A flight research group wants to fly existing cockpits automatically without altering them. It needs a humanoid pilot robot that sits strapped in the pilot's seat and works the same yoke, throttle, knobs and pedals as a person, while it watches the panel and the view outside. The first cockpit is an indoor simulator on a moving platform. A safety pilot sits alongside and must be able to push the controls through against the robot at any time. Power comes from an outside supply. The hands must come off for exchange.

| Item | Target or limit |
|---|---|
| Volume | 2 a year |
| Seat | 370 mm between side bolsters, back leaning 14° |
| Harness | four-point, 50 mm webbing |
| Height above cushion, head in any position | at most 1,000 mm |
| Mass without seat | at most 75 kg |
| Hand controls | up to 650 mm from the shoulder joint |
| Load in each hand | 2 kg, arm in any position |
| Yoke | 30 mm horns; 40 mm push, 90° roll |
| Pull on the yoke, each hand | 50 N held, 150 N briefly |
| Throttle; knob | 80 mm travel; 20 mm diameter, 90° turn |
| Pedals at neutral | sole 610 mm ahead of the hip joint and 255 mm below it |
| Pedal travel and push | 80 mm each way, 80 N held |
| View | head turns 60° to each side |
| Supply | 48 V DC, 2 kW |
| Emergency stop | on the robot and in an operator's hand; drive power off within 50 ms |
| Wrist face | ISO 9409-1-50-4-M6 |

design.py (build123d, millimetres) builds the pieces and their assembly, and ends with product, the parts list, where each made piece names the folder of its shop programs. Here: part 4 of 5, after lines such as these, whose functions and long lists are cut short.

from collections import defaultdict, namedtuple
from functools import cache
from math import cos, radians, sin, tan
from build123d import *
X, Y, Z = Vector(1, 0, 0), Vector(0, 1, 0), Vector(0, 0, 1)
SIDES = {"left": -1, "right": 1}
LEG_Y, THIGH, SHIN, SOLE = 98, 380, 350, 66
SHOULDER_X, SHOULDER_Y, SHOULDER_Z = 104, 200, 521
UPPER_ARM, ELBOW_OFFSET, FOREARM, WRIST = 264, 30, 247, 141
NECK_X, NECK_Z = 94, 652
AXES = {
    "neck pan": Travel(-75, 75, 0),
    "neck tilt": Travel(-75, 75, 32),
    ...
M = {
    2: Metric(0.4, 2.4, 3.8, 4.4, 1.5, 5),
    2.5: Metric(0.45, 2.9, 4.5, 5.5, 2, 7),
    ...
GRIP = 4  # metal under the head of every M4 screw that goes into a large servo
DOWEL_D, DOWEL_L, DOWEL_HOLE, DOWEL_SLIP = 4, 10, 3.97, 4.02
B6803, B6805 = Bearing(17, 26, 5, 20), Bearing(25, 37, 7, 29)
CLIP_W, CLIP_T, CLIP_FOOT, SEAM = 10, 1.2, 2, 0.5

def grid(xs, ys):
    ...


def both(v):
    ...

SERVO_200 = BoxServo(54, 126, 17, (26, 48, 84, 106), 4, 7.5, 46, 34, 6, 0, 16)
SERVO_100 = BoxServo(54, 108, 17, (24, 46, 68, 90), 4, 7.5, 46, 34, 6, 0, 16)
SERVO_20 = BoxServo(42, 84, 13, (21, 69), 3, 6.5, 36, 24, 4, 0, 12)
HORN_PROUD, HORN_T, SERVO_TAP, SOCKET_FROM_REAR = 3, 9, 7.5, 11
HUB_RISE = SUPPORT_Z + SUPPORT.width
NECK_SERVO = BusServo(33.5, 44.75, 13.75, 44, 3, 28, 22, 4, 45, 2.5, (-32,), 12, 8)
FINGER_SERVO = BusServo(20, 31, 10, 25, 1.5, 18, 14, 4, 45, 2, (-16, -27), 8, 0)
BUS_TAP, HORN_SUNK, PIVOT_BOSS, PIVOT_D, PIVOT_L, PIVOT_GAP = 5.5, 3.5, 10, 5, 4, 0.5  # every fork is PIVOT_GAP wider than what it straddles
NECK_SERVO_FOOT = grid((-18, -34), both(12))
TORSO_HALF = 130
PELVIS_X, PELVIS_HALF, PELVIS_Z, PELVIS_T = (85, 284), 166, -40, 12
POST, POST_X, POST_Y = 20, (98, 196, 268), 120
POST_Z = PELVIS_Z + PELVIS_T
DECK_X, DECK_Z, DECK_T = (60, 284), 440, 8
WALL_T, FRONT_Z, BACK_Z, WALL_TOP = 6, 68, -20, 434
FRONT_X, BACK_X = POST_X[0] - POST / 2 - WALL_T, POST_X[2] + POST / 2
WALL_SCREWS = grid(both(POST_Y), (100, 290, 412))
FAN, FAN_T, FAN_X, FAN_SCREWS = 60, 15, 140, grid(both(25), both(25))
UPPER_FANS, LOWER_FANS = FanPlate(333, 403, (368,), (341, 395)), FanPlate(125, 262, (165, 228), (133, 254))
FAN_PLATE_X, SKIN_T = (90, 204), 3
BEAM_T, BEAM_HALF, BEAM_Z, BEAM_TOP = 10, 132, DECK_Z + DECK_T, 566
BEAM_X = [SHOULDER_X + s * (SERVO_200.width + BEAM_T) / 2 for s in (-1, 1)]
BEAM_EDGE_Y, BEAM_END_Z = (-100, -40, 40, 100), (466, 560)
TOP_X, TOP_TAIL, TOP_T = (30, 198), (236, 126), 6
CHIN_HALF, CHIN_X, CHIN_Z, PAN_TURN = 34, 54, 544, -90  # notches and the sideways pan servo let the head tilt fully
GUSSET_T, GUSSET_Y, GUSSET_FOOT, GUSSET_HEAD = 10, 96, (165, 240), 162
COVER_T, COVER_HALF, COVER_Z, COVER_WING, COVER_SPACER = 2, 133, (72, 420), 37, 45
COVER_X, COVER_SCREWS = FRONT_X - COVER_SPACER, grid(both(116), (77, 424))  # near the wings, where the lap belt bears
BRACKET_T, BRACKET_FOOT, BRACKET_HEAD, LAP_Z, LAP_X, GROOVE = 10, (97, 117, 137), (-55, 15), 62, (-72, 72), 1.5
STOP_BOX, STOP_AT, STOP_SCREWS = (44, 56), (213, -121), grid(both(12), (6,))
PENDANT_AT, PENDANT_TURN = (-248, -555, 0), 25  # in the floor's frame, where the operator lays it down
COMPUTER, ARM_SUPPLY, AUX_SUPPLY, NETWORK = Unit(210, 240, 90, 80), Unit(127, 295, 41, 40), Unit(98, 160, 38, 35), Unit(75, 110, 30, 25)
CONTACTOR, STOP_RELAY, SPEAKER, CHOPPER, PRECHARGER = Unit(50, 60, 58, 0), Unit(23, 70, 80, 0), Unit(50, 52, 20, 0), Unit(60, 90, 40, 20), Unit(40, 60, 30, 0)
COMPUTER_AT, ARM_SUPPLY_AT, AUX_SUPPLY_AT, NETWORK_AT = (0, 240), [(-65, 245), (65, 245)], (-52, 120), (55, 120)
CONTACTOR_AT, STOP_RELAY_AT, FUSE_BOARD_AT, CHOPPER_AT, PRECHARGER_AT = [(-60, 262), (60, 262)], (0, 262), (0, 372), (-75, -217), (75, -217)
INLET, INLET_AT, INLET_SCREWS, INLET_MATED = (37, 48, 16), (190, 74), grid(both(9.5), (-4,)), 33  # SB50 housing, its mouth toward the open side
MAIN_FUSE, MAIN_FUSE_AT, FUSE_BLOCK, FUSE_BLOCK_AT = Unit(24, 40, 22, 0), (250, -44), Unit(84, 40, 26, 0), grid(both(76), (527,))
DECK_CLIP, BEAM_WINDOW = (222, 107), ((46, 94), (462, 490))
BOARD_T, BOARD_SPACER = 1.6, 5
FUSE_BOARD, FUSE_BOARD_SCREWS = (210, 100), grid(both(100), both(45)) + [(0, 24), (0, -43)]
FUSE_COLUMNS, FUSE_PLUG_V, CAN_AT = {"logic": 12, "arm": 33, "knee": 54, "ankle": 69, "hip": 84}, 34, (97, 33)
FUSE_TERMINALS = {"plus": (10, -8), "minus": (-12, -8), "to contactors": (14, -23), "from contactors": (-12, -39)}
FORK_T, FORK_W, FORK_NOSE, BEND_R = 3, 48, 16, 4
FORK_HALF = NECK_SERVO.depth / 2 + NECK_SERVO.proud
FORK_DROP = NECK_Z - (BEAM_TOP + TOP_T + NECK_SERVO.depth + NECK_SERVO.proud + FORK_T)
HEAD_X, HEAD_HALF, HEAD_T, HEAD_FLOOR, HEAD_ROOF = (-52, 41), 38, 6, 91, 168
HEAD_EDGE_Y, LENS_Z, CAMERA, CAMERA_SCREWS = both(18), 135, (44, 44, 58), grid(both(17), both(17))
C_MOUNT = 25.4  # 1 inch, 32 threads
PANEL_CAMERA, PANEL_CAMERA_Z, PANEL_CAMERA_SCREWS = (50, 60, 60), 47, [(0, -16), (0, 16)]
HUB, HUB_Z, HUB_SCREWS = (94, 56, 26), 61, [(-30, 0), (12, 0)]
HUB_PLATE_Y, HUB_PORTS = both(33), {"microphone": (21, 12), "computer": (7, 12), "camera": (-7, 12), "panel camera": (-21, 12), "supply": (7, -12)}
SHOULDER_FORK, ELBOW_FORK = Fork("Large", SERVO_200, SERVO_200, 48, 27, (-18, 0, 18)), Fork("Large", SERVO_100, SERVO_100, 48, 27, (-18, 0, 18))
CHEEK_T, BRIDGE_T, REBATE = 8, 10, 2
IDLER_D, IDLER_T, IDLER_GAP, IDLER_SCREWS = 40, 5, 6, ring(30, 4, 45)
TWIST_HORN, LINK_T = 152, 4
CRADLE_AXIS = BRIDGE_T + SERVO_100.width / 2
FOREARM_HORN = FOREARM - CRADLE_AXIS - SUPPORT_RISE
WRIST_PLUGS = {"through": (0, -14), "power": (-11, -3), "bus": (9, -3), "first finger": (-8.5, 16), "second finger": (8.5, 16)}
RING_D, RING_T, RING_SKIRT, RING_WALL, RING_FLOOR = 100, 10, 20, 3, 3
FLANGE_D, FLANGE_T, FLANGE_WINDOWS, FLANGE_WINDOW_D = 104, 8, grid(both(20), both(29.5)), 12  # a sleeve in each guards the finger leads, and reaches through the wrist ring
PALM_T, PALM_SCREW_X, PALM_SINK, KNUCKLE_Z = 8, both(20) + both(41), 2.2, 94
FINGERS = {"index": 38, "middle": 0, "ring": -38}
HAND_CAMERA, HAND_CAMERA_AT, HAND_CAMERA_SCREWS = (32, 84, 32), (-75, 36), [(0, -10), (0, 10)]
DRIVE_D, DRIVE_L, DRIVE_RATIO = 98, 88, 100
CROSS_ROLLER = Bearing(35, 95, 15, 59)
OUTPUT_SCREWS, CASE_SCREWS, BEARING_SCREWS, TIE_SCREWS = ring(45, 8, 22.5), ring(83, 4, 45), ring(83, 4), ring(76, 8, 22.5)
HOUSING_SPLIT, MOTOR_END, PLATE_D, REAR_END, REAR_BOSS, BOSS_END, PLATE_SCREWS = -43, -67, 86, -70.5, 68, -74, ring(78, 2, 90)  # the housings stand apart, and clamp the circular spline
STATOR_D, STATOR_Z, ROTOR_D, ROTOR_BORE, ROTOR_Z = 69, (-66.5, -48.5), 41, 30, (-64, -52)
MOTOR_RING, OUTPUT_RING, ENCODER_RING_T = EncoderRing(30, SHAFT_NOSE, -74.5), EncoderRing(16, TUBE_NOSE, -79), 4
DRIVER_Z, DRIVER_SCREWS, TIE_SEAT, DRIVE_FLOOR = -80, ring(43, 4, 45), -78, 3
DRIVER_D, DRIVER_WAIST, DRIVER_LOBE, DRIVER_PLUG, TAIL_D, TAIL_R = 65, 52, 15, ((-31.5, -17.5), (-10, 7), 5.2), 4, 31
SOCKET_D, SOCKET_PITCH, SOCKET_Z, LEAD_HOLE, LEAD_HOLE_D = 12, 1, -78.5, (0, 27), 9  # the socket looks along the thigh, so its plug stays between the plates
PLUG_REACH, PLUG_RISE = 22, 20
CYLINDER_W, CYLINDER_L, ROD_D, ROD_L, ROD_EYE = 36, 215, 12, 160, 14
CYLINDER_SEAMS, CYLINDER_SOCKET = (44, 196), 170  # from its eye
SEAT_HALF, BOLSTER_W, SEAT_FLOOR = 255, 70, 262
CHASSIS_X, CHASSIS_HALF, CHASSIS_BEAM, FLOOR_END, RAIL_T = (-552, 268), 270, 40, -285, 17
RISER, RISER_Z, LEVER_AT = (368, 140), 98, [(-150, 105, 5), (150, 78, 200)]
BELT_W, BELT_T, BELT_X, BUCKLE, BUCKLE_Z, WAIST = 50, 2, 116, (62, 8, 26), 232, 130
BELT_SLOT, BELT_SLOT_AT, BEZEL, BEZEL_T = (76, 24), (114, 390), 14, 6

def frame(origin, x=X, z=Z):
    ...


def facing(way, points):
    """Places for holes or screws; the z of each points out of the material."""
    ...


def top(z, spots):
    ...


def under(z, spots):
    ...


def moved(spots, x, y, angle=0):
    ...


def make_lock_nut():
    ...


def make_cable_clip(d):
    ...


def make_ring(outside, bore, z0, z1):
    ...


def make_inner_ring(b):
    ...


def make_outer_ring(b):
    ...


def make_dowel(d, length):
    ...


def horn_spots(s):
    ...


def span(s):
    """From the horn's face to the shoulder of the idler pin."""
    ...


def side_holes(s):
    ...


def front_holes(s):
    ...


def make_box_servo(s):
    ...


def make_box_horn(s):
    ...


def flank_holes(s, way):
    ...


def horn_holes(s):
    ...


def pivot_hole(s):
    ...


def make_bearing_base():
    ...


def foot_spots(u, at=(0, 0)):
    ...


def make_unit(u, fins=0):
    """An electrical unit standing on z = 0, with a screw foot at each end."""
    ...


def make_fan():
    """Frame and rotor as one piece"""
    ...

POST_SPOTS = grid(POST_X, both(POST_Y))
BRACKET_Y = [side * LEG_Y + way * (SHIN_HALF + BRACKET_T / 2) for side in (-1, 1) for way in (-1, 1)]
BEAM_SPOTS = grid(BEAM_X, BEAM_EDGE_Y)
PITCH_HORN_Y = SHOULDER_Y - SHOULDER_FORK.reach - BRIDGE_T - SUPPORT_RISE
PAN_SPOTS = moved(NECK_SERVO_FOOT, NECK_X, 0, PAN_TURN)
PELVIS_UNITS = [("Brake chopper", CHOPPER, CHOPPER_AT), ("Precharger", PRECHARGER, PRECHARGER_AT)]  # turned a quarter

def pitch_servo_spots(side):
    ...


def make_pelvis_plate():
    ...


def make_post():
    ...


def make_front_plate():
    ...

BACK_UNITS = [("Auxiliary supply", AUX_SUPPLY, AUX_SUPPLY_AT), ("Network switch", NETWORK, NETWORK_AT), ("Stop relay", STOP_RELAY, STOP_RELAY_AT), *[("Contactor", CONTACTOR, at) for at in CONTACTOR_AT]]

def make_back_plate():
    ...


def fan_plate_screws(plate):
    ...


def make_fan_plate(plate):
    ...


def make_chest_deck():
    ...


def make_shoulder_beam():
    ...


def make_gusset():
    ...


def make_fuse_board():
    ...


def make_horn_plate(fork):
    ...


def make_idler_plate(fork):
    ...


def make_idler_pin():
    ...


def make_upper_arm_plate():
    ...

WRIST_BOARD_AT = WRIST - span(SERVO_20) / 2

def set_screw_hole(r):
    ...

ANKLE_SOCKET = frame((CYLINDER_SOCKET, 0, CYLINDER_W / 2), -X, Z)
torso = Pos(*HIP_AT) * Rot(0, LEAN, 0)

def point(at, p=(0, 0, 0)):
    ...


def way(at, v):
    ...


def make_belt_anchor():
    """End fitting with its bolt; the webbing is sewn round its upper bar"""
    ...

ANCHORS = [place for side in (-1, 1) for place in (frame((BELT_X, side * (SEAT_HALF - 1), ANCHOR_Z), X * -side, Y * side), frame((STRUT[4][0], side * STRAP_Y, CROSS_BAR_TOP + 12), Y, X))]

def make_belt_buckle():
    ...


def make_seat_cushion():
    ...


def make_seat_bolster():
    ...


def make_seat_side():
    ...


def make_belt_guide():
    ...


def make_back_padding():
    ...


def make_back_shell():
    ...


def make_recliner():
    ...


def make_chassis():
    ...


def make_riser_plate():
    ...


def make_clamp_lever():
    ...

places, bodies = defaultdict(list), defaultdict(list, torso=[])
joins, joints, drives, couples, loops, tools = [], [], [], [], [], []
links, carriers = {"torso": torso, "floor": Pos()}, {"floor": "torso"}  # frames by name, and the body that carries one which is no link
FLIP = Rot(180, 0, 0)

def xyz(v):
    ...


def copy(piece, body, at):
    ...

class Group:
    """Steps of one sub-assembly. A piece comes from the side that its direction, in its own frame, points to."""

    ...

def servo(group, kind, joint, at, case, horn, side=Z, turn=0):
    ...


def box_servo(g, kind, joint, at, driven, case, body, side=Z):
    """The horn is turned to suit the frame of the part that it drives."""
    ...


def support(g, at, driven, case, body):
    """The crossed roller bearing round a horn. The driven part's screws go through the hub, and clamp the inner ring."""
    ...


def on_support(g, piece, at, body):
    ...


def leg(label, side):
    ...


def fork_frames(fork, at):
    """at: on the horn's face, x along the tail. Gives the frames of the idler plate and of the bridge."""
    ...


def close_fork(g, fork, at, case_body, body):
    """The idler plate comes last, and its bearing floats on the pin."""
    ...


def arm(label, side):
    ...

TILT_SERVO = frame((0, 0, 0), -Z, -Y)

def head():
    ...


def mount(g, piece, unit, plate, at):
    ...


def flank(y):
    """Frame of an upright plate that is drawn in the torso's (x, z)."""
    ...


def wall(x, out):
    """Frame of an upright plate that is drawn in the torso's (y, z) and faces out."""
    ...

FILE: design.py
def robot():
    g, pelvis, deck, roof = Group("robot", "torso"), torso * Pos(0, 0, PELVIS_Z), torso * Pos(0, 0, DECK_Z), torso * Pos(0, 0, BEAM_TOP)
    g.put("Chest deck", deck)
    for x, y in POST_SPOTS:
        g.put("Rear post" if x == POST_X[2] else "Post", torso * Pos(x, y, POST_Z), -Z, 30)
    g.screws("Screw M6x20", deck, top(DECK_T, POST_SPOTS))
    mount(g, "Main fuse", MAIN_FUSE, deck * Pos(0, 0, DECK_T), MAIN_FUSE_AT)
    for label, side in SIDES.items():
        g.clip(label + " deck clip", 16, "torso", (DECK_CLIP[0], side * DECK_CLIP[1], BEAM_Z), Z, X, Y * side)

    # the two beams are drawn onto the pitch servos first, and then stood on the deck
    yoke, arms = Group("shoulder frame", "torso"), {label: arm(label, side) for label, side in SIDES.items()}
    beams = [wall(x - out * BEAM_T / 2, out) for x, out in zip(BEAM_X, (-1, 1))]
    pitch = {label: (torso * frame((SHOULDER_X, side * PITCH_HORN_Y, SHOULDER_Z), Z, Y * side), fork_frames(SHOULDER_FORK, arms[label][1])[1] * Pos(0, 0, BRIDGE_T) * FLIP) for label, side in SIDES.items()}
    yoke.put("Shoulder beam", beams[0])
    for label, (case, bridge) in pitch.items():
        box_servo(yoke, "Servo 200 W", label + " shoulder pitch", case, bridge, "torso", label + " shoulder", X)
    yoke.put("Shoulder beam", beams[1], Z, 30)
    for beam in beams:
        yoke.screws("Screw M4x10", beam, top(GRIP, pitch_servo_spots(-1) + pitch_servo_spots(1)))
    mount(yoke, "Speaker", SPEAKER, beams[0] * Pos(0, 0, BEAM_T), (0, SHOULDER_Z))
    for at in FUSE_BLOCK_AT:
        mount(yoke, "Fuse block", FUSE_BLOCK, beams[0] * Pos(0, 0, BEAM_T), at)
    yoke.clip("head clip", 12, "torso", (BEAM_X[1] + BEAM_T / 2, *foot_spots(SPEAKER, (0, SHOULDER_Z))[0]), X, -Z, Y)
    g.add(yoke, way(torso, Z), 30)
    for y in both(GUSSET_Y):
        g.put("Gusset", flank(y), Y, 30)
    g.screws("Screw M5x20", deck, under(0, BEAM_SPOTS + grid(GUSSET_FOOT, both(GUSSET_Y))))

    base = Group("pelvis", "torso")
    base.put("Pelvis plate", pelvis)
    for piece, unit, at in PELVIS_UNITS:
        mount(base, piece, unit, pelvis * Pos(0, 0, PELVIS_T) * Rot(0, 0, 90), at)
    g.add(base, way(torso, -Z), 60)
    g.screws("Screw M6x16", pelvis, under(0, POST_SPOTS), 6.5)

    front, outside, inside = Group("front wall", "torso"), wall(FRONT_X, -1), wall(FRONT_X + WALL_T, 1)
    front.put("Front plate", wall(FRONT_X + WALL_T, -1))
    mount(front, "Computer", COMPUTER, inside, COMPUTER_AT)
    g.add(front, way(torso, -X), 150)
    g.screws("Sunk screw M4x16", outside, top(0, WALL_SCREWS))
    for at in ARM_SUPPLY_AT:
        mount(g, "Arm supply", ARM_SUPPLY, outside, at)
    back, inside = Group("back wall", "torso"), wall(BACK_X, -1)
    back.put("Back plate", wall(BACK_X, 1))
    for piece, unit, (y, z) in BACK_UNITS:
        mount(back, piece, unit, inside, (-y, z))
    board = inside * Pos(*FUSE_BOARD_AT, 0)
    back.step([copy("Board spacer", "torso", board * place) for place in top(0, FUSE_BOARD_SCREWS)], way(board, Z), 20)
    back.put("Fuse board", board * Pos(0, 0, BOARD_SPACER), Z, 30)
    back.screws("Screw M3x12", board, top(BOARD_SPACER + BOARD_T, FUSE_BOARD_SCREWS))
    g.add(back, way(torso, X), 150)
    g.screws("Sunk screw M4x16", wall(BACK_X, 1), top(WALL_T, WALL_SCREWS))
    for label, side in SIDES.items():
        for piece, plate in (("Upper fan plate", UPPER_FANS), ("Lower fan plate", LOWER_FANS)):
            fans, outer = Group(f"{label} {piece.lower()}", "torso"), lambda spots: facing(Y * side, [(x, side * (TORSO_HALF + SKIN_T), z) for x, z in spots])
            fans.put(piece, flank(side * (TORSO_HALF + SKIN_T / 2)))
            for z in plate.fans:
                fans.put("Fan", torso * frame((FAN_X, side * TORSO_HALF, z), X, Y * -side), Z, 30)
                bolts = outer(moved(FAN_SCREWS, FAN_X, z))
                fans.screws("Screw M4x25", torso, bolts)
                fans.step([copy("Lock nut", "torso", torso * bolt * Pos(0, 0, -SKIN_T - FAN_T) * FLIP) for bolt in bolts], Y * -side, 15)
            g.add(fans, Y * side, 40)
            g.screws("Screw M4x10", torso, outer(fan_plate_screws(plate)))

    for label, side in SIDES.items():
        support(g, *pitch[label], "torso", label + " shoulder")
        g.put("Shoulder cheek", flank(side * (BEAM_HALF + SKIN_T / 2)), Z * -side, 30)
        g.screws("Screw M4x10", torso, facing(Y * side, [(x, side * (BEAM_HALF + SKIN_T), z) for x, z in grid(BEAM_X, BEAM_END_Z)]))
    g.step([copy("Cover spacer", "torso", outside * place) for place in top(0, COVER_SCREWS)], way(outside, Z), 20)
    g.put("Chest cover", wall(COVER_X, -1), Z, 80)
    g.screws("Screw M4x10", wall(COVER_X, -1), top(COVER_T, COVER_SCREWS))

    skull, neck = head()
    lid, stop = Group("top deck", "torso"), roof * Pos(*STOP_AT, TOP_T)
    lid.put("Top deck", roof)
    pan, swivel = roof * Pos(NECK_X, 0, TOP_T + NECK_SERVO.depth / 2) * Rot(0, 0, PAN_TURN), Group("pan unit", "torso")
    servo(swivel, "Neck servo", "neck pan", pan, "torso", "neck")
    swivel.put("Pan yoke", pan * TILT_SERVO.inverse(), -Z, 40, "neck")
    swivel.screws("Pivot screw 5x4", pan, pivot_hole(NECK_SERVO))
    lid.add(swivel, way(torso, Z), 30)
    lid.screws("Screw M2.5x10", roof, under(0, PAN_SPOTS))
    lid.unit([("Stop box", "torso", stop), ("Stop button", "torso", stop)], Z, 30)
    lid.screws("Screw M4x12", roof, under(0, moved(STOP_SCREWS, *STOP_AT)))
    inlet = roof * Pos(*INLET_AT, TOP_T)
    lid.unit([("Supply inlet", "torso", inlet), ("Supply plug", "torso", inlet * Pos(0, INLET_MATED, 0) * Rot(0, 0, 180))], Z, 30)
    lid.screws("Screw M3x20", inlet, top(INLET[2], INLET_SCREWS))
    g.add(lid, way(torso, Z), 30)
    g.screws("Screw M5x16", roof, top(TOP_T, BEAM_SPOTS + grid((GUSSET_HEAD,), both(GUSSET_Y))))

    for label, side in SIDES.items():
        g.add(leg(label, side), way(torso, -X), 200)
    g.screws("Screw M5x16", pelvis, under(0, grid(BRACKET_FOOT, BRACKET_Y)), 5.5)
    g.put("Lap cover", torso * Pos(0, 0, LAP_Z), (-1, 0, 0.02), 125)
    g.screws("Screw M4x10", torso, top(LAP_Z + SKIN_T, grid(BRACKET_HEAD, BRACKET_Y)))
    g.put("Neck fork", neck, Z, 30, "neck")
    g.screws("Screw M2.5x10", neck, top(FORK_T - FORK_DROP, horn_spots(NECK_SERVO)), body="neck")
    g.add(skull, way(torso, Z), 80)
    g.screws("Screw M2.5x8", neck * TILT_SERVO, top(FORK_HALF + FORK_T, horn_spots(NECK_SERVO)), body="neck")
    g.screws("Pivot screw 5x4", links["head"] * TILT_SERVO, pivot_hole(NECK_SERVO), body="head")
    for label, side in SIDES.items():
        (limb, fork), body = arms[label], label + " shoulder"
        on_support(g, "Shoulder bridge", pitch[label][1], body)
        g.add(limb, Y * side, 200)
        close_fork(g, SHOULDER_FORK, fork, label + " upper arm", body)
    return g


def cockpit():
    g, here = Group("all", "torso"), Pos()
    upright = lambda x, y, z: frame((x, y, z), X, -Y)
    parts = [("Chassis", here), ("Seat cushion", here), ("Back shell", here), ("Back padding", here)]
    for side in (-1, 1):
        parts += [(piece, Pos(0, side * (SEAT_HALF - BOLSTER_W / 2), 0)) for piece in ("Seat side", "Seat bolster")]
        parts += [("Belt buckle", Pos(BELT_X, side * (SEAT_HALF + 3), BUCKLE_Z)), ("Recliner", Pos(0, side * (SEAT_HALF + 9), 0)), ("Riser plate", upright(0, side * (CHASSIS_HALF + 2.5), RISER_Z))]
        parts += [("Clamp lever", frame((x, side * (CHASSIS_HALF + 5), z), X, Y * side) * Rot(0, 0, -side * angle)) for x, z, angle in LEVER_AT]
        parts += [("Belt guide", upright(BELT_SLOT_AT[0], side * (SEAT_HALF + BEZEL_T / 2), BELT_SLOT_AT[1]))]
    g.unit([(piece, "torso", at) for piece, at in parts + [("Belt anchor", at) for at in ANCHORS]])
    g.add(robot(), way(torso, (-1, 0, 1.2)).normalized(), 900)
    for piece in ("Lap belt", "Left shoulder strap", "Right shoulder strap"):
        g.steps.append({"put": [copy(piece, "torso", here)], "in_place": "threaded"})
    g.unit([(piece, "torso", Pos(*PENDANT_AT) * Rot(0, 0, PENDANT_TURN)) for piece in ("Stop pendant", "Pendant button")], Z, 80)
    # It sits on pelvis plate and hip brackets and leans on the back plate; the four-point harness, bolted to the chassis, draws it against both
    joins.append(["Pelvis plate-1", "Seat cushion-1", "rests"])
    return g.steps


def copies(piece, shape):
    return [at * shape for at in places[piece]]


# ================================================================ cables
# Rails; every fuse on 48 V is rated 58 V DC, and lies below what the plug and wire behind it bear
#   48 V from the outside supply: supply plug > inlet > 50 A main fuse > fuse board, 10 mm2. The controller holds all drives together to 1.7 kW, counted at 48 V.
#       Always on: computer (5 A fuse) and auxiliary supply (3 A fuse).
#   48 V drive bus: fuse board > two contactors in series > fuse board. The precharger's 2.2 ohm lie across the second contactor, and its ready
#       contact lets that one close when the bus has 90 %. There they pass 94 W; the idle drives take 40 W, so the bus comes to 96 % in 0.1 s, from an inrush of 22 A.
#       Each arm supply: 30 A fuse, XT60, 4 mm2. Each hip and knee drive: 10 A fuse, plugs of 12 A, 1.5 mm2, and 1.5 mm2 a phase. Each ankle: 5 A, 0.75 mm2.
#       Braking energy of the legs, and of the arms through their two-way supplies, goes into the brake chopper at 54 V (27 V on the arms).
#   24 V, 60 A (90 A briefly; an arm takes 44 A rated and 87 A at its peaks) from each arm supply to its fuse block, and from there a fuse and a pair to each servo:
#       pitch and roll 15 A, 2.5 mm2, on two sockets each; twist and elbow 7.5 A, 1 mm2, sleeved with the roll lead as far as its plug;
#       wrist 1 and 2 7.5 A and wrist 3 3 A, 1 mm2, in the black loom and through the bus adapter; on the right also 5 A for neck pan > tilt;
#       7.5 A white lead, 1.5 mm2 > outer wrist board > inner one. Each board feeds two fingers, each through a 3 A fuse; a finger servo is limited to 1 A.
#   12 V, 8 A from the auxiliary supply: stop relay, coils of contactors and precharger, network switch, six fans, USB hub.
#   5 V from the hub: head camera, panel camera, microphone. 5 V over USB from the computer: hand cameras, speaker.
# Bus: computer > network switch > RS-485 to the terminals of each fuse block, and CAN to the fuse board, which hands it to the plug of each leg drive.
# Every servo and cylinder holds its own driver and encoders, and its lead carries both poles and the bus; the hand's bus comes from the bus adapter.
# The tail of a leg drive's socket is plugged into its driver board, which feeds the stator and reads both encoder rings.
# The stop button and the operator's pendant lie in series in both channels of the stop relay. Its safety contacts drop both contactors and the precharger at once
# (stop category 0): the supply is off in 30 ms, or 6 degrees of the fastest limb. Its signalling contact leads to the gateway's stop input; the gateway then sends a halt
# on all four buses and bars every command until the relay is reset, and the drives brake on what they feed back. The computer stays on.
# No joint has a holding brake, as a pilot must be able to overpower the robot; without power the limbs sink slowly against their gears, and the legs against their shorted windings.
# Every lead that passes a joint has a loop for that joint's whole range. Between their clips, the elbow's lead has 173 mm, of which the twist takes 131, and the ankle's 259, of which the knee takes 228.
BLACK_LEAD, WHITE_LEAD, GREY_LEAD, RED_LEAD = "black rubber", "white plastic", "#8d8f92 plastic", "#b3202a plastic"
PLUG_X = BACK_X - BOARD_SPACER - BOARD_T - 16
PLUG_Z = FUSE_BOARD_AT[1] + FUSE_PLUG_V


def cable(d, finish, *runs, side=1):
    """Each run is a frame and points in it, with y mirrored by side; the cable passes them in a smooth curve."""
    spots = [(carriers.get(name, name), point(links[name], (x, y * side, z))) for name, *points in runs for x, y, z in points]
    steps = [(b - a).normalized() for (_, a), (_, b) in zip(spots, spots[1:])]
    ways = [steps[0], *[(a + b).normalized() for a, b in zip(steps, steps[1:])], steps[-1]]
    return {"d": d, "finish": finish, "through": [[body, [round(c, 1) for c in p], [round(c, 2) for c in w]] for (body, p), w in zip(spots, ways)]}


def clipped(name, y=0, z=0):
    return (name, *[(x, y, z) for x in (-CLIP_W, 0, CLIP_W)])


def terminal(name):
    u, v = FUSE_TERMINALS[name]
    return (PLUG_X - 10, -u, FUSE_BOARD_AT[1] + v), (PLUG_X + 4, -u, FUSE_BOARD_AT[1] + v)


def from_block(y, z, to=BEAM_X[1]):
    """Down out of a fuse block, and back through the windows of the shoulder beams."""
    return (50, y, FUSE_BLOCK_AT[0][1] - FUSE_BLOCK.length / 2), (51, y, z + 16), (BEAM_X[0] - 8, y, z + 1), (to, y, z)


def outside_cables():
    """Supply and pendant leads pass over the seat's right shoulder and hang behind it."""
    def behind(y):
        return (404, y, 1010), (490, y + 4, 1008), (544, y + 10, 900), (556, y + 10, 500), (560, y + 10, 120), (560, y + 10, 70)

    socket, pendant = (STOP_AT[0] + STOP_BOX[0] / 2 + 10, STOP_AT[1], BEAM_TOP + TOP_T + STOP_BOX[1] - 16), Pos(*PENDANT_AT) * Rot(0, 0, PENDANT_TURN)
    out = [cable(5, GREY_LEAD, ("torso", socket, (266, -112, 612), (280, -70, 614), (280, 40, 616), (268, 140, 624)),
                 ("floor", *behind(206), (556, 202, 26), (548, 176, 6), (538, 150, 3), (524, 116, 3), (410, -160, 3), (290, -296, 3), (58, -324, 5), (-80, -470, 4), point(pendant, (100, 0, 13)), point(pendant, (70, 0, 14))))]
    for finish, x, y in ((RED_LEAD, INLET_AT[0] + 8, 218), (BLACK_LEAD, INLET_AT[0] - 8, 228)):
        out.append(cable(7, finish, ("torso", (x, INLET_AT[1] + INLET_MATED + INLET[1] / 2, 580), (x + 2, y - 66, 583), (x + 30, y - 22, 616)), ("floor", *behind(y), (574, y + 10, 26), (604, y + 10, 6), (630, y + 10, 4), (660, y + 10, 4))))
    return out


def torso_cables():
    run = lambda d, finish, *points, side=1: cable(d, finish, ("torso", *points), side=side)
    out = [
        run(7, RED_LEAD, (198, 50, 580), (198, 32, 574), (202, 14, 552), (230, 16, 496), (244, -2, 467), (250, -24, 462)),
        run(7, RED_LEAD, (238, -44, 460), (222, -40, 454), (208, -30, 436), (212, -14, 388), (226, -10, 368), *terminal("plus")),
        run(7, BLACK_LEAD, (182, 50, 580), (183, 32, 574), (190, 14, 550), (206, 14, 450), (210, 12, 388), (226, 12, 368), *terminal("minus")),
        run(7, RED_LEAD, *terminal("to contactors")[::-1], (226, -24, 344), (216, -50, 334), (226, -72, 316), (240, -74, 292)),
        run(7, RED_LEAD, (220, -50, 262), (198, -46, 250), (188, -25, 215), (188, 25, 215), (198, 48, 250), (220, 50, 262)),
        run(7, RED_LEAD, (240, 74, 292), (226, 68, 312), (216, 48, 326), (226, 22, 332), *terminal("from contactors")),
        run(5, RED_LEAD, *terminal("from contactors")[::-1], (222, 4, 326), (194, -34, 312), (188, -62, 270), (190, -62, 90), (214, -56, 40), (220, -56, 12)),
        run(5, BLACK_LEAD, *terminal("minus")[::-1], (220, 2, 356), (192, -40, 326), (188, -68, 270), (190, -68, 90), (222, -66, 40), (230, -66, 12)),
        # precharger: from both studs of the second contactor, its coil from the stop relay, and its ready contact to that contactor's coil
        run(4, RED_LEAD, (220, 50, 262), (206, 54, 258), (196, 56, 240), (196, 56, 196), (206, 62, 160), (230, 72, 130), (232, 70, 60), (226, 68, 2)),
        run(4, RED_LEAD, (240, 74, 292), (244, 80, 306), (249, 94, 311), (251, 104, 300), (250, 105, 270), (244, 106, 200), (238, 98, 90), (230, 86, 30), (226, 84, 2)),
        run(3, BLACK_LEAD, (222, 6, 227), (222, 12, 196), (226, 48, 80), (214, 66, 30), (212, 68, 2)),
        run(3, BLACK_LEAD, (202, 62, 2), (203, 58, 30), (214, 26, 90), (216, 10, 150), (229, 18, 196), (231, 20, 228), (235, 25, 246), (238, 35, 252)),
        # the stop relay's signalling contact to the gateway's stop input
        run(3, GREY_LEAD, (240, 6, 227), (240, 8, 208), (250, 14, 197), (264, 20, 190), (268, 22, 175)),
        run(4, RED_LEAD, (PLUG_X, -FUSE_COLUMNS["logic"], PLUG_Z), (225, -24, PLUG_Z), (196, -60, 402), (176, -84, 390), (158, -90, 380), (150, -90, 360)),
        run(3, RED_LEAD, (PLUG_X, FUSE_COLUMNS["logic"], PLUG_Z), (228, 30, 394), (226, 96, 350), (232, 98, 240), (250, 98, 215), (255, 10, 214), (256, -20, 212), (256, -26, 200)),
        run(3, BLACK_LEAD, (256, -70, 200), (250, -66, 214), (235, -30, 214), (228, -8, 214), (226, 0, 227)),
        run(3, BLACK_LEAD, (240, -20, 150), (228, -10, 150), (230, 25, 150), (248, 36, 150)),
        run(4, GREY_LEAD, (248, 60, 120), (225, 60, 118), (190, 60, 100), (160, 60, 100), (150, 60, 120)),
        run(3, BLACK_LEAD, (196, -99, 600), (194, -70, 600), (182, -34, 590), (182, -22, 560), (198, -24, 440), (196, -22, 340), (204, -4, 314), (208, 0, 297)),
        run(3, BLACK_LEAD, (54, 25, 515), (54, 30, 504), (54, 30, 472), (53, 26, 440), (64, 22, 424), (90, 20, 420), (112, 20, 400), (120, 20, 360)),
    ]
    for side in SIDES.values():
        out += [
            run(3, BLACK_LEAD, (240, 11.5, 262), (240, 23, 262), (240, 35, 262), side=side),
            *[run(5, finish, (PLUG_X, FUSE_COLUMNS["arm"] + k, PLUG_Z), (200, 38 + k, 414), (120, 43 + k, 420), (84, 43 + k, 421), (58, 45 + k, 416), (52, 47 + k, 392.5), side=side) for finish, k in ((RED_LEAD, 3.6), (BLACK_LEAD, -3.6))],
            *[run(7, finish, (52, y, 392.5), (52, y + 1, 450), (52, y + 2, 507), side=side) for finish, y in ((RED_LEAD, 96), (BLACK_LEAD, 105))],
            run(7, BLACK_LEAD, *from_block(52, 482, 80), (97, 44, 474), (103, 26, 472), (104, 15, 482), (104, 14, 497), side=side),
            run(3, GREY_LEAD, *from_block(74, 485), (170, 66, 482), (186, 52, 440), (192, 30, 330), (198, 26, 232), (212, 30 * side, 200), (250, (34 + 4 * side) * side, 192), (258, (34 + 4 * side) * side, 175), side=side),
            run(3, GREY_LEAD, (PLUG_X + 8, CAN_AT[0], FUSE_BOARD_AT[1] + CAN_AT[1]), (236, 96, 398), (216, 84, 340), (211, 72, 232), (218, 54 * side, 204), (250, (56 + 4 * side) * side, 194), (258, (56 + 4 * side) * side, 175), side=side),
        ]
        for z in UPPER_FANS.fans + LOWER_FANS.fans:
            out.append(run(3, BLACK_LEAD, (170, 120, z), (179, 116, z), (186, 106, z), (194, 94, z - 6), (198, 76, (z + 180) / 2), (211, 38, 186), (230, -26 * side, 178), (240, -34 * side, 174), side=side))
    return out


def head_cables():
    def port(name, out=0):
        u, v = HUB_PORTS[name]
        return HEAD_X[1] + SKIN_T + HUB[2] + 16 + out, -v, HUB_Z + u

    def down(y, *to):
        return ("torso", (190, y, 722), (170, y, 660), (170, y, 600), (166, y / 2 + 8, 550)), clipped("head clip", y / 2), ("torso", (168, y / 2 + 10, 452), *to)

    return [
        cable(6, BLACK_LEAD, ("head", (6, 0, 145), (36, 0, 152), (80, -6, 148), (124, -18, 116), (138, -24, 76), (118, -18, 55), port("camera", 10), port("camera"))),
        cable(6, BLACK_LEAD, ("head", port("computer"), port("computer", 26), (154, -8, 52), (156, -4, 22)), *down(-5, (168, -5, 410), (150, -5, 360))),
        cable(5, BLACK_LEAD, ("head", port("supply"), port("supply", 22), (144, 12, 46), (144, 10, 18)), *down(6, (184, 2, 400), (187, -10, 300), (200, -20, 200), (222, -44, 186), (240, -50, 184))),
        cable(4, BLACK_LEAD, ("head", (-30, 0, 176), (0, 8, 178), (32, 10, 177), (76, 6, 154), (118, 0, 126), (128, -6, 96), port("microphone", 20), port("microphone"))),
        cable(5, WHITE_LEAD, ("head", (-70, -30, 55), (-66, -50, 48), (-40, -60, 26), (30, -56, 4), (96, -44, 4), (120, -24, 26), port("panel camera", 14), port("panel camera"))),
        cable(4, BLACK_LEAD, ("head", (15, 0, 29), (26, -5, 29), (35, -12, 24), (36, -36, 8)), ("torso", (140, -34, 622), (144, 4, 604), (128, 26, 596), (109, 29, 594))),
        cable(4, BLACK_LEAD, ("torso", *from_block(64, 485), (160, 56, 490), (166, 32, 536), (162, 30, 570), (150, 34, 591), (128, 35, 595), (109, 35, 594))),
    ]

def arm_cables(label, side):
    upper, elbow, fore, cradle, wrist, palm = (f"{label} {part}" for part in ("upper arm", "elbow bracket", "forearm", "wrist cradle", "wrist", "hand"))
    run = lambda d, finish, *runs: cable(d, finish, *runs, side=side)
    twist_z, turn_z, roll_z = (servo.length - SOCKET_FROM_REAR - horn for servo, horn in ((SERVO_100, TWIST_HORN), (SERVO_100, FOREARM_HORN), (SERVO_20, WRIST)))
    bend_y = span(SERVO_100) / 2 + SOCKET_FROM_REAR - SERVO_100.length

    def by_deck(x, y, z):
        """Out through the gusset's window and the clip on the chest deck."""
        return ("torso", (x - 6, 80, 483 + 2 * z), (x, 96, 487 + 2 * z), (x + 6, 112, 483 + 2 * z), (198, 122 + y, 466 + 1.5 * z)), clipped(label + " deck clip", y, z), ("torso", (252 - y, 128 + y, 456 + z), (261 - y, 150, 454 + z))

    def board(name, out=0, face=1):
        """Over a plug of the outer (1) or the inner (-1) wrist board."""
        u, v = WRIST_PLUGS[name]
        return u * side * face, (36 + out) * face, -WRIST_BOARD_AT - v

    def window(x, y):
        return [(x, y, z) for z in (-RING_T - 4, FLANGE_T + 2)]

    def knuckle(x):
        return (x, 34, 58), (x, 31, 68), (x, 23, KNUCKLE_Z - 24.5)

    out = [
        run(12, BLACK_LEAD, ("torso", *from_block(63, 471), (170, 54, 466), (204, 34, 506), (206, 27, 560), (217, 32, 592), (240, 52, 606), (260, 94, 592), (258, 142, 556), (250, 170, 512), (222, 208, 490)),
            (upper, (70, 54, -16), (36, 44, -60)), clipped(label + " upper arm clip"), (upper, (-18, 46, -140), (-45, 68, -183)), (elbow, (-13, 117, -74)),
            (fore, (40, 134, -8), (82, 96, -42), (71, 56, -70), (40, 40, -82), (24, 38, -84))),
        run(9, BLACK_LEAD, ("torso", *from_block(76, 470)), *by_deck(166, 0, 3.4), ("torso", (267, 174, 452), (260, 194, 400), (222, 202, 356)), (upper, (104, 8, -136), (70, 4, -100), (54, 1, -52), (49, 0, -24))),
        run(5, BLACK_LEAD, (upper, (49, 6, -24), (48, 7, -38), (40, 4, twist_z + 3), (24, 0, twist_z))),
        run(5, BLACK_LEAD, (upper, (49, -6, -24), (48, -11, -42), (38, -32, -62), (16, -37, -79)), clipped(label + " twist clip"), (upper, (13, -40, -127), (27, -45, -133), (56, -50, -132), (74, -53, -138), (81, -56, -152)),
            (elbow, (38, -87, -2), (22, -80, -8), (9, -70, -9), (-1, -61, -13)), clipped(label + " elbow clip"), (elbow, (-10, -54, -55), (-23, -45, -63), (-30, -40, -75))),
        run(5, BLACK_LEAD, (fore, (-4, 27, -80), (-6, -23, -70), (-3, -49, -82), (0, -44, turn_z + 1), (0, -24, turn_z))),
        run(5, BLACK_LEAD, (fore, (8, 27, -80), (8, -24, -76), (12, -54, -100), (20, -56, -184)), (cradle, (38, -48, 8), (43, bend_y - 1, -20), (37, bend_y, 2 - CRADLE_AXIS), (24, bend_y, -CRADLE_AXIS))),
        run(4, BLACK_LEAD, (fore, (10, 38, -150), (14, 62, -182)), (wrist, (18, 108, 18), (16, 110, -38), (8, 78, roll_z), (0, 42, roll_z), (0, 19, roll_z))),
        run(3, BLACK_LEAD, (fore, (2, 38, -150), (6, 66, -182)), (wrist, (10, 120, 18), (8, 120, -44), (6 * side, 82, -86), board("bus", 12), board("bus"))),
        run(6, WHITE_LEAD, ("torso", *from_block(87, 474)), *by_deck(174, 3.3, -3.4), ("torso", (246, 170, 446), (220, 184, 436)), (upper, (64, 54, -60), (70, 54, -131), (72, 56, -210)), (elbow, (62, 40, -140), (-2, 42, -204), (-76, 54, -216), (-120, 72, -176)),
            (fore, (0, 96, -70), (-46, 52, -88)), clipped(label + " forearm clip", 0, 3), (fore, (-44, 52, -186)), (wrist, (-36, 110, 12), (-16, 124, -54), (-12 * side, 90, -90), board("power", 14), board("power"))),
        run(6, GREY_LEAD, ("torso", (150, 64, 360), (172, 62, 400), (176, 60, 450)), *by_deck(182, -3.3, -3.4), ("torso", (254, 174, 446), (228, 188, 436)), (upper, (76, 48, -60), (80, 46, -131), (80, 48, -208)),
            (elbow, (70, 28, -144), (2, 30, -212), (-76, 42, -220), (-120, 58, -176)), (fore, (-4, 84, -76), (-38, 46, -93)), clipped(label + " forearm clip", 0, -3), (fore, (-36, 48, -186)),
            (wrist, (-18, 94, 22), (52, 104, -56), (102, 80, -94)), (palm, (-76, 26, -48), (-75, 20, -4))),
        run(5, BLACK_LEAD, (wrist, board("through"), (16, 48, -80), (38, 42, -80), (44, 0, -80), (38, -42, -80), (16, -48, -80), board("through", face=-1))),
    ]
    # each finger has a lead of its own, with a loop for wrist 3
    near, far = ("first finger", "second finger")[::side]
    out += [
        run(3, RED_LEAD, (wrist, board(far), board(far, 12), (24, 60, -110), (40, 44, -118)), (palm, (-25, 30, -34), *window(-22, 29), (-17, 30, 26), (-24, 31, 42), *knuckle(FINGERS["ring"]))),
        run(3, WHITE_LEAD, (wrist, board(near), board(near, 14), (10, 66, -100), (40, 58, -94), (54, 36, -106)), (palm, (-17, 39, -36), *window(-18, 30.5), (-8, 30, 32), *knuckle(FINGERS["middle"]))),
        run(3, RED_LEAD, (wrist, board(far, face=-1), board(far, 12, -1), (-28, -50, -114), (-44, -6, -112), (-38, 28, -114)), (palm, (22, 32, -36), *window(20, 29.5), (20, 30, 32), (28, 32, 42), *knuckle(FINGERS["index"]))),
        run(3, BLACK_LEAD, (wrist, board(near, face=-1), board(near, 12, -1), (-6, -64, -102), (-26, -54, -108)), (palm, (20, -36, -38), *window(20, -29.5), (20, -35, 18), (22, -33, 24), (23.8, -23, 23.6))),
        cable(3, BLACK_LEAD, (palm, *[(x, y * side, z) for x, y, z in ((29.2, -23, 26.2), (28, -29, 19), (33, -34, 13))]), (f"{label} thumb proximal", (21, 6, side * 33), (29, -3, side * 29), (33.5, 0, side * 9))),
    ]
    for name, x in FINGERS.items():
        out.append(cable(3, BLACK_LEAD, (palm, *[(x, y * side, KNUCKLE_Z + z) for y, z in ((23, -18.5), (31, -16), (35, -2))]), (f"{label} {name} proximal", (4, -22, 0), (26, -24, 0), (32, -19, 0), (33.5, -9, 0))))
    return out


def leg_cables(label, side):
    thigh, shin, clip, reach, mouth = label + " thigh", label + " shin", label + " thigh clip", DRIVE_D / 2 + PLUG_REACH, -SOCKET_Z - DRIVE_L / 2 - PLUG_RISE
    cylinder, inlet = label + " ankle cylinder", CYLINDER_SOCKET - PLUG_RISE
    on = lambda link, *points: (link, *[(x, y, -side * inward) for x, y, inward in points])

    def rise(column, y):
        u = FUSE_COLUMNS[column]
        return ("torso", *[(x, side * v, z) for x, v, z in ((PLUG_X, u, PLUG_Z), (232, u + 2, PLUG_Z - 3), (209, y, 370), (204, y, 300), (204, y, 90), (180, y, 46), (158, y, 2), (132, y, -20), (104, y, -8), (92, y, 24), (70, y, 44))])

    out = [
        cable(7, BLACK_LEAD, rise("hip", 100), on(thigh, (-22, 52, -8), (28, 50, -20), (60, 28, -27), (reach, 4, -8), (reach, 0, mouth))),
        cable(7, WHITE_LEAD, rise("knee", 80), on(thigh, (-22, 51, 16), (30, 55, 12), (90, 48, 12), (130, 54, 12)), clipped(clip, 0, 3.3),
              on(thigh, (215, 42, 8), (262, 36, -8), (296, 20, -22), (THIGH - reach, 3, -6), (THIGH - reach, 0, mouth))),
        cable(5, RED_LEAD, rise("ankle", 90), on(thigh, (-22, 51, 5), (30, 55, 2), (90, 43, 3), (130, 48, 8)), clipped(clip, 0, -3.3), on(thigh, (214, 36, 19), (246, 42, 6)),
              clipped(thigh + " knee clip"), on(thigh, (316, 55, 9), (346, 52, 35), (382, 55, 6)), on(shin, (-30, 47, -31), (2, 55, -35), (28, 47, -15)), clipped(shin + " knee clip"),
              on(shin, (76, 61, -12), (92, 54, -19), (104, 34, -26)), on(cylinder, (74, 8, -26), (112, 4, -32), (inlet - 14, 0, -CYLINDER_W / 2 - PLUG_REACH), (inlet, 0, -CYLINDER_W / 2 - PLUG_REACH))),
    ]
    # in each drive: the socket's tail round to the header of the driver board, and the stator's lead
    tail = [(TAIL_R * cos(radians(angle)), -TAIL_R * sin(radians(angle)), SOCKET_Z + 1) for angle in (30, 60, 90, 120, 145)]
    for kind in ("hip", "knee"):
        module = f"{label} {kind} drive"
        out += [cable(TAIL_D, RED_LEAD, (module, (41, 1.5, SOCKET_Z), (35, -1.5, SOCKET_Z), (30.5, -7, SOCKET_Z + 0.5), *tail, (-28.5, DRIVER_PLUG[1][0], SOCKET_Z + 1))),
                cable(5, RED_LEAD, (module, *[(*LEAD_HOLE, z) for z in (DRIVER_Z - BOARD_T, REAR_END, STATOR_Z[0] + 2)]))]
    return out


def cables():
    return outside_cables() + torso_cables() + head_cables() + [run for label, side in SIDES.items() for run in arm_cables(label, side) + leg_cables(label, side)]


def show():
    """The left hand pushes the yoke 40 mm and rolls it 90 degrees, while the right opens the throttle 80 mm and turns a knob; then the right rolls it the other way. The feet give 80 mm of rudder."""
    def limb(label, names, angles):
        return {f"{label} {name}": angle for name, angle in zip(names, angles)}

    def reach(label, *angles):
        return limb(label, ("shoulder pitch", "shoulder roll", "arm twist", "elbow", "wrist 1", "wrist 2", "wrist 3"), angles or [0] * 7)

    def hold(label, index=None, others=None, thumb=None):
        """Angles from the flat hand; the grip on the yoke if none are given."""
        def digit(name, joints, kinds, angles):
            return {f"{label} {name} {joint}": angles[k] - AXES[kind].pose if angles else 0 for k, (joint, kind) in enumerate(zip(joints, kinds))}

        moves = digit("thumb", ("swing", "bend"), ("thumb swing", "thumb bend"), thumb)
        for name in FINGERS:
            moves |= digit(name, ("base", "middle"), ("finger base", "finger middle"), index if name == "index" else others)
        return moves

    def release(label):
        return hold(label, (25, 30), (25, 30), (30, 30))

    def pinch(bend):
        """A 20 mm knob lies between the thumb's pad and the side of the index, on the axis of wrist 1."""
        return hold("right", (58, 85), (80, 85), (17, bend))

    def knob(turn):
        return reach("right", 14, 2, 0, -22, turn, -7, -6)

    def rudder(pushes, yields, share=1):
        return limb(pushes, ("hip", "knee", "ankle"), [a * share for a in (-8, -24, -16)]) | limb(yields, ("hip", "knee", "ankle"), [a * share for a in (6, 19, 13)])

    def look(pan, tilt):
        return {"neck pan": pan, "neck tilt": tilt}

    aside, throttle, half_roll, full_roll = (-3, 10, -1, -6, -4, 9, -4), (17, -4, 6, -38, 0, 17, -3), (28, -2, 16, 4, 3, -36, 26), (50, -24, 33, -20, 7, -48, 56)
    return [
        {"move": look(45, -25) | release("left") | release("right"), "seconds": 0.5},
        {"move": look(-35, 8) | hold("left") | hold("right") | reach("right", *aside), "seconds": 0.6},
        {"move": look(-15, -10) | reach("left", *half_roll) | reach("right", *throttle) | rudder("right", "left", 0.5), "seconds": 0.6},
        {"move": look(0, -20) | reach("left", *full_roll) | release("right") | rudder("right", "left"), "seconds": 0.5},
        {"move": reach("left", *half_roll) | knob(-30) | pinch(55) | rudder("right", "left", 0.5), "seconds": 0.5},
        {"move": look(-20, -10) | reach("left") | pinch(72) | rudder("right", "left", 0), "seconds": 0.5},
        {"move": knob(60), "seconds": 0.7},
        {"move": release("left") | release("right"), "seconds": 0.3},
        {"move": look(0, -20) | reach("left", *aside) | reach("right") | hold("right"), "seconds": 0.5},
        {"move": reach("right", *half_roll) | rudder("left", "right", 0.5), "seconds": 0.4},
        {"move": look(30, -20) | reach("right", *full_roll) | rudder("left", "right"), "seconds": 0.4},
        {"move": reach("right", *half_roll) | rudder("left", "right", 0.5), "seconds": 0.4},
        {"move": look(0, 0) | reach("left") | hold("left") | reach("right") | rudder("left", "right", 0), "seconds": 0.5},
    ]


# ================================================================ what each piece is
ALU, BENT_ALU, STAINLESS, PIN_STEEL, NYLON, RUBBER = "aluminium 6061-T6", "aluminium 5052-H32", "stainless steel 303", "alloy steel 42CrMo4", "PA12", "rubber NBR"
BLACK, GREY, BROWN, CLEAR = "#1d1e20 anodised aluminium", "#4b4d50 anodised aluminium", "#2c2624 anodised aluminium", "#c9cbcc anodised aluminium"
MADE = {
    (ALU, BLACK): ["Pelvis plate", "Post", "Front plate", "Back plate", "Chest deck", "Gusset", "Hip bracket", "Large horn plate", "Large idler plate", "Wrist plate", "Shoulder bridge",
                   "Elbow bridge", "Wrist bridge", "Elbow web", "Forearm plate", "Wrist cradle", "Wrist ring", "Hand flange", "Palm", "Output hub", "Gear housing", "Motor housing",
                   "Bearing plate", "Drive cover", "Idler hub", "Thigh bar", "Shin bar", "Cross hub", "Sleeve", "Ankle cheek", "Ankle hub", "Bearing retainer", "Horn hub", "Wrist base", "Wrist hub", "Wrist cap"],
    (ALU, "#303236 anodised aluminium"): ["Thigh plate", "Shin plate"],
    (ALU, GREY): ["Upper arm plate", "Elbow hub", "Elbow guard", "Bearing base", "Bearing cap"],
    (ALU, BROWN): ["Upper fan plate", "Lower fan plate", "Small horn plate", "Small idler plate"],
    (ALU, CLEAR): ["Rear post", "Shoulder beam", "Top deck", "Shoulder cheek", "Lap cover", "Head floor", "Head roof", "Face plate", "Hub plate"],
    (BENT_ALU, BLACK): ["Chest cover", "Neck fork", "Pan yoke"],
    (BENT_ALU, CLEAR): ["Foot plate"],
    (STAINLESS, "stainless steel"): ["Idler pin", "Rotor shaft", "Encoder tube"],
    (PIN_STEEL, "blackened steel"): ["Leg pin"],
    (NYLON, "#28292c plastic"): ["Head post", "Camera housing", "Left hand cover", "Right hand cover", "Proximal link", "Thumb link", "Distal link", "Thumb tip", "Palm heel"],
    (NYLON, "white plastic"): ["Face bracket"],
    (RUBBER, "black rubber"): ["Palm pad", "Finger pad", "Sole pad"],
    ("FR4", "green plastic"): ["Fuse board", "Wrist board"],
}


def threads(pattern, d, depth, male=False, pitch=None):
    return [{"male": male, "d": d, "pitch": pitch or M[d].pitch, "from": xyz(place.position), "to": xyz(point(place, (0, 0, -depth)))} for place in pattern]


def bought(name, grams, finish="#1a1b1d paint", material="aluminium", tapped=None):
    return {"bought": name, "grams": grams, "finish": finish, "material": material, **({"threads": tapped} if tapped else {})}


def box_servo_pieces(piece, s, name, grams):
    case = threads(side_holes(s), s.thread, s.tap) + threads(under(-s.length, IDLER_SCREWS) + front_holes(s), 3, SERVO_TAP)
    return {piece: bought(name, grams - 40, tapped=case), piece + " horn": bought(name, 40, "aluminium", tapped=threads(top(0, horn_spots(s)), s.thread, SERVO_TAP))}


def bus_servo_pieces(piece, s, name, grams):
    case = threads(flank_holes(s, 1) + flank_holes(s, -1) + (under(-s.depth / 2, NECK_SERVO_FOOT) if s is NECK_SERVO else []), s.thread, BUS_TAP) + threads(pivot_hole(s), 3, BUS_TAP)
    return {piece: bought(name, grams * 0.9, tapped=case), piece + " horn": bought(name, grams * 0.1, tapped=threads(horn_holes(s), s.thread, s.proud + 3))}


def pieces():
    gear, motor, roller, cylinder = "strain wave reducer set, size 25 short cup, 100:1, 47 N m, boss drilled for 6 screws and 3 dowels", "frameless servo motor 69 x 18, 48 V 270 W, 0.74 N m", "crossed roller bearing RU66 35x95x15, sealed", "ball screw servo cylinder 48 V 100 W, 600 N rated, 1000 N peak, 100 mm/s, stroke 60"
    seat, stop, lens = "flight simulator chassis with reclining seat and four-point harness", "emergency stop station, 40 mm mushroom, two break contacts, M12 socket in series", "C-mount lens 8 mm f/1.8 with hood"
    ring_bearing, supply = "crossed roller bearing RA5008 50x66x8", "keyed two-pole supply connector SB50, 48 V 50 A, both halves"
    pendant, wrist_bearing = "hand-held emergency stop, 40 mm mushroom, two break contacts, lead with M12 plug", "crossed roller bearing RAU3005 30x41x5"
    red, black = "#c4142e plastic", "#2a2b2e plastic"
    out = {piece: {"folder": "post" if piece == "Rear post" else piece.lower().replace(" ", "_"), "material": material, "finish": finish} for (material, finish), names in MADE.items() for piece in names}
    out |= box_servo_pieces("Servo 200 W", SERVO_200, "servo actuator Dynamixel PH54-200, 24 V 200 W, cycloidal 502:1, RS-485", 855)
    out |= box_servo_pieces("Servo 100 W", SERVO_100, "servo actuator Dynamixel PH54-100, 24 V 100 W, cycloidal 502:1, RS-485", 740)
    out |= box_servo_pieces("Servo 20 W", SERVO_20, "servo actuator Dynamixel PH42-020, 24 V 20 W, cycloidal 304:1, RS-485", 340)
    out |= bus_servo_pieces("Neck servo", NECK_SERVO, "servo actuator Dynamixel XH540-V270, 24 V, 272:1, RS-485", 165)
    out |= bus_servo_pieces("Finger servo", FINGER_SERVO, "low-profile brushless bus servo 41 x 20 x 25, metal case and gears, 24 V, stall 4.2 N m at 1.25 A, RS-485", 70)
    out |= {f"Bearing {size} {part}": {"bought": f"BEARING {size}"} for size in (6803, 6805) for part in ("outer", "inner")}
    out |= {
        "Cross roller outer": bought(roller, 430, "steel", "steel"),
        "Cross roller inner": bought(roller, 190, "steel", "steel", threads(top(0, OUTPUT_SCREWS), 4, CROSS_ROLLER.width)),
        "Flexspline": bought(gear, 50, "steel", "steel"),
        "Circular spline": bought(gear, 115, "steel", "steel"),
        "Wave generator": bought(gear, 75, "steel", "steel"),
        "Stator": bought(motor, 160, "copper", "steel"),
        "Rotor": bought(motor, 50, "nickel", "steel"),
        "Support bearing outer": bought(ring_bearing, 45, "steel", "steel"),
        "Support bearing inner": bought(ring_bearing, 35, "steel", "steel"),
        "Wrist bearing outer": bought(wrist_bearing, 11, "steel", "steel"),
        "Wrist bearing inner": bought(wrist_bearing, 8, "steel", "steel"),
        "Wrist spacer": bought("ground spacer for a bearing's inner ring, 30 x 33 x 2", 2.3, "steel", "steel"),
        "Motor encoder ring": bought("magnetic encoder ring 30 x 15 on a hub, 17 bit", 12, "black plastic", "steel", threads(set_screw_hole(MOTOR_RING), 2, (MOTOR_RING.outside - MOTOR_RING.bore) / 2)),
        "Output encoder ring": bought("magnetic absolute encoder ring 16 x 8 on a hub, 20 bit", 4, "black plastic", "steel", threads(set_screw_hole(OUTPUT_RING), 2, (OUTPUT_RING.outside - OUTPUT_RING.bore) / 2)),
        "Encoder bush": bought("sintered bronze bush 8 x 10 x 8", 2, "bronze", "bronze"),
        "Shaft seal": bought("radial shaft seal 10 x 14 x 3, NBR", 0.5, "black rubber", "rubber"),
        "O-ring": {"bought": "ORING 85x1.5"},
        "Driver board": bought("ring servo driver 48 V 12 A in, 25 A peak a phase, CAN, keyed XT30 2+2 header, two encoder read heads; shorts the windings when unpowered", 45, "green plastic", "FR4"),
        "Drive socket": bought("keyed panel socket M12 x 1, T-coded, 4 pins of 12 A, with a tail of 100 mm", 14, "nickel", "brass", threads(top(0, [(0, 0)]), SOCKET_D, 8, True, SOCKET_PITCH) + threads(top(12, [(0, 0)]), SOCKET_D, 9, True, SOCKET_PITCH)),
        "Drive plug": bought("angled plug M12 x 1, T-coded, 4 pins of 12 A", 18, "black plastic", "PA6", threads(top(12, [(0, 0)]), SOCKET_D, 8, pitch=SOCKET_PITCH)),
        "Grommet": bought("cable grommet 9 x 6", 0.4, "black rubber", "rubber"),
        "Lead sleeve": bought("long cable grommet 12 x 9", 1.2, "black rubber", "rubber"),
        "Ankle cylinder": bought(cylinder, 720, tapped=threads([ANKLE_SOCKET * Pos(0, 0, 12)], SOCKET_D, 9, True, SOCKET_PITCH)),
        "Ankle rod": bought(cylinder, 140, "chrome", "steel"),
        "Bush": bought("flanged bronze bush 10 x 14 x 10, flange 22 x 2", 10, "bronze", "bronze"),
        "Heel pin": {"bought": "ISO2338 8x30"},
        "Dowel": {"bought": "ISO2338 4x10"},
        "Long dowel": {"bought": "ISO2338 4x20"},
        "Flange pin": {"bought": "ISO2338 6x12"},
        "Pivot screw 5x4": bought("low-head shoulder screw 5 x 4, M3", 1.3, "stainless steel", "steel", threads(top(0, [(0, 0)]), 3, 4, True)),
        "Lock nut": {"bought": "ISO10511 M4"},
        "Wave washer": bought("wave washer for a 26 bore, 1.6 high when free, 40 N as fitted", 0.4, "steel", "steel"),  # drawn flat at its fitted height
        "Main fuse": bought("bolt-down fuse 58 V 50 A in a holder with lid", 45, "black plastic", "PA6"),
        "Fuse block": bought("blade fuse block 32 V 100 A, 10 ways with return bar, bus terminals and lid", 130, "black plastic", "PA6"),
        "Computer": bought("fanless industrial computer with GPU, 48 V 160 W", 5200, "#2b2d31 paint"),
        "Arm supply": bought("bidirectional 2:1 DC/DC converter 48 V to 24 V, 60 A, 90 A for 10 s, with fan", 1940, "aluminium"),
        "Auxiliary supply": bought("DC/DC converter 48 V to 12 V 8 A", 650, "aluminium"),
        "Network switch": bought("Ethernet switch with gateway to two RS-485 and two CAN ports and a stop input, 12 V 6 W", 350),
        "Stop relay": bought("two-channel safety relay 12 V, three safety contacts and a signalling contact, opens in 15 ms", 180, "#3a3c40 plastic", "PA6"),
        "Contactor": bought("DC contactor 48 V 100 A, coil 12 V", 400, "black plastic", "PA6"),
        "Brake chopper": bought("shunt regulator for 48 V, clamps at 54 V, with resistor, 100 W, 2 kW for 1 s", 380, "aluminium"),
        "Precharger": bought("precharge relay 48 V 30 A with 2.2 ohm 50 W resistor, voltage monitor, ready contact and 0.5 s time-out, coil 12 V", 110, "black plastic", "PA6"),
        "Supply inlet": bought(supply, 45, red, "PC"),
        "Supply plug": bought(supply, 45, red, "PC"),
        "Stop pendant": bought(pendant, 135, "black plastic", "PC"),
        "Pendant button": bought(pendant, 25, "#d3172f plastic", "PC"),
        "Speaker": bought("USB loudspeaker 5 V 3 W", 70, "black plastic", "ABS"),
        "Fan": bought("fan 60 x 15, 12 V 1.5 W", 40, "black plastic", "PBT"),
        "Stop box": bought(stop, 130, "black plastic", "PC", threads(under(0, STOP_SCREWS), 4, 8)),
        "Stop button": bought(stop, 25, "#d3172f plastic", "PC"),
        "Cover spacer": bought("hexagon spacer M4 x 45, male and female", 14, "nickel", "brass", threads(top(0, [(0, 0)]), 4, WALL_T - 1, True) + threads(top(COVER_SPACER, [(0, 0)]), 4, 10)),
        "Board spacer": bought("round spacer 6 x 3.2 x 5", 0.3, "aluminium"),
        "Camera": bought("machine vision camera, C-mount, USB 3, 5 V 4 W", 160, tapped=threads(top(0, CAMERA_SCREWS), 3, 7) + threads(top(SKIN_T + 2, [(0, 0)]), C_MOUNT, 8, pitch=0.794)),
        "Lens": bought(lens, 140, tapped=threads(top(0, [(0, 0)]), C_MOUNT, 4, True, 0.794)),
        "Lens hood": bought(lens, 15, "#6472c8 paint"),
        "Panel camera": bought("zoom block camera, USB 3, 5 V 4 W", 220, "#26272a paint", tapped=threads(under(0, PANEL_CAMERA_SCREWS), 3, 7)),
        "Hand camera": bought("board camera with lens in a case, USB 3, 5 V 2 W", 80, tapped=threads(under(0, HAND_CAMERA_SCREWS), 3, 7)),
        "USB hub": bought("industrial USB 3 hub, 4 ports of 1.5 A, self-powered from 12 V", 190, "white paint", tapped=threads(under(0, HUB_SCREWS), 3, 7)),
        "Microphone": bought("USB microphone", 15, "white plastic", "ABS"),
        "Bus adapter": bought("RS-485 repeater with three 24 V 10 A feed-through plugs, 1 W", 85, "#9a9ca2 paint"),
    }
    out |= {f"Cable clip {d}": bought(f"P-clip for {d} mm, screw M4", 1.5, "black plastic", "PA6") for d in (5, 12, 14, 16)}
    for piece, grams, finish, material in (("Chassis", 17000, "#232326 paint", "steel"), ("Riser plate", 1200, "#2e2b2a paint", "steel"), ("Clamp lever", 60, "#f0672a plastic", "PA6"), ("Seat cushion", 3200, red, "foam"),
                                           ("Seat bolster", 400, red, "foam"), ("Seat side", 900, black, "PP"), ("Back shell", 5200, black, "PP"), ("Back padding", 1400, red, "foam"), ("Recliner", 600, "black plastic", "PP"),
                                           ("Belt buckle", 30, "black plastic", "steel"), ("Belt guide", 10, "black plastic", "PP"), ("Belt anchor", 70, "zinc steel", "steel"),
                                           *[(strap, 250, "#e0222c plastic", "fabric") for strap in ("Lap belt", "Left shoulder strap", "Right shoulder strap")]):
        out[piece] = bought(seat, grams, finish, material) | {"prop": True}
    standards = {"Screw": "ISO4762", "Sunk screw": "ISO10642", "Set screw": "ISO4026", "Tapping screw": "TAPPING"}
    for piece in places:
        kind, _, size = piece.rpartition(" ")
        if kind in standards:
            out[piece] = {"bought": f"{standards[kind]} {size}", "finish": "zinc steel"}
    return out


if __name__ == "__main__":
    order = cockpit()
    assembly = Compound(children=[
        *copies("Chassis", make_chassis()),  # Chassis
        *copies("Seat cushion", make_seat_cushion()),  # Seat cushion
        *copies("Back shell", make_back_shell()),  # Back shell
        *copies("Back padding", make_back_padding()),  # Back padding
        *copies("Seat side", make_seat_side()),  # Seat side
        *copies("Seat bolster", make_seat_bolster()),  # Seat bolster
        *copies("Belt buckle", make_belt_buckle()),  # Belt buckle
        *copies("Recliner", make_recliner()),  # Recliner
        *copies("Riser plate", make_riser_plate()),  # Riser plate
        *copies("Clamp lever", make_clamp_lever()),  # Clamp lever
        *copies("Belt guide", make_belt_guide()),  # Belt guide
        *copies("Belt anchor", make_belt_anchor()),  # Belt anchor
        *copies("Pelvis plate", make_pelvis_plate()),  # Pelvis plate
        *copies("Post", make_post()),  # Post
        *copies("Rear post", make_post()),  # Rear post
        *copies("Brake chopper", make_unit(CHOPPER)),  # Brake chopper
        *copies("Precharger", make_unit(PRECHARGER)),  # Precharger
        *copies("Front plate", make_front_plate()),  # Front plate
        *copies("Computer", make_unit(COMPUTER, fins=12)),  # Computer
        *copies("Arm supply", make_unit(ARM_SUPPLY)),  # Arm supply
        *copies("Back plate", make_back_plate()),  # Back plate
        *copies("Auxiliary supply", make_unit(AUX_SUPPLY)),  # Auxiliary supply
        *copies("Network switch", make_unit(NETWORK)),  # Network switch
        *copies("Stop relay", make_unit(STOP_RELAY)),  # Stop relay
        *copies("Contactor", make_unit(CONTACTOR)),  # Contactor
        *copies("Board spacer", make_ring(6, 3.2, 0, BOARD_SPACER)),  # Board spacer
        *copies("Fuse board", make_fuse_board()),  # Fuse board
        *copies("Upper fan plate", make_fan_plate(UPPER_FANS)),  # Upper fan plate
        *copies("Fan", make_fan()),  # Fan
        *copies("Lock nut", make_lock_nut()),  # Lock nut
        *copies("Lower fan plate", make_fan_plate(LOWER_FANS)),  # Lower fan plate
        *copies("Chest deck", make_chest_deck()),  # Chest deck
        *copies("Shoulder beam", make_shoulder_beam()),  # Shoulder beam
        *copies("Gusset", make_gusset()),  # Gusset
        *copies("Speaker", make_unit(SPEAKER)),  # Speaker
        *copies("Main fuse", make_unit(MAIN_FUSE)),  # Main fuse
        *copies("Fuse block", make_unit(FUSE_BLOCK)),  # Fuse block
        *copies("Cable clip 5", make_cable_clip(5)),  # Cable clip 5
        *copies("Cable clip 12", make_cable_clip(12)),  # Cable clip 12
        *copies("Cable clip 14", make_cable_clip(14)),  # Cable clip 14
        *copies("Cable clip 16", make_cable_clip(16)),  # Cable clip 16
        *copies("Upper arm plate", make_upper_arm_plate()),  # Upper arm plate
        *copies("Servo 200 W", make_box_servo(SERVO_200)),  # Servo 200 W
        *copies("Servo 200 W horn", make_box_horn(SERVO_200)),  # Servo 200 W horn
        *copies("Servo 100 W", make_box_servo(SERVO_100)),  # Servo 100 W
        *copies("Servo 100 W horn", make_box_horn(SERVO_100)),  # Servo 100 W horn
        *copies("Idler pin", make_idler_pin()),  # Idler pin
        *copies("Large horn plate", make_horn_plate(ELBOW_FORK)),  # Large horn plate
        *copies("Large idler plate", make_idler_plate(ELBOW_FORK)),  # Large idler plate
        *copies("Bearing 6803 outer", make_outer_ring(B6803)),  # Bearing 6803 outer
        *copies("Bearing 6803 inner", make_inner_ring(B6803)),  # Bearing 6803 inner
        *copies("Long dowel", make_dowel(DOWEL_D, DOWEL_L + HUB_RISE)),  # Long dowel
        *copies("Bearing base", make_bearing_base()),  # Bearing base
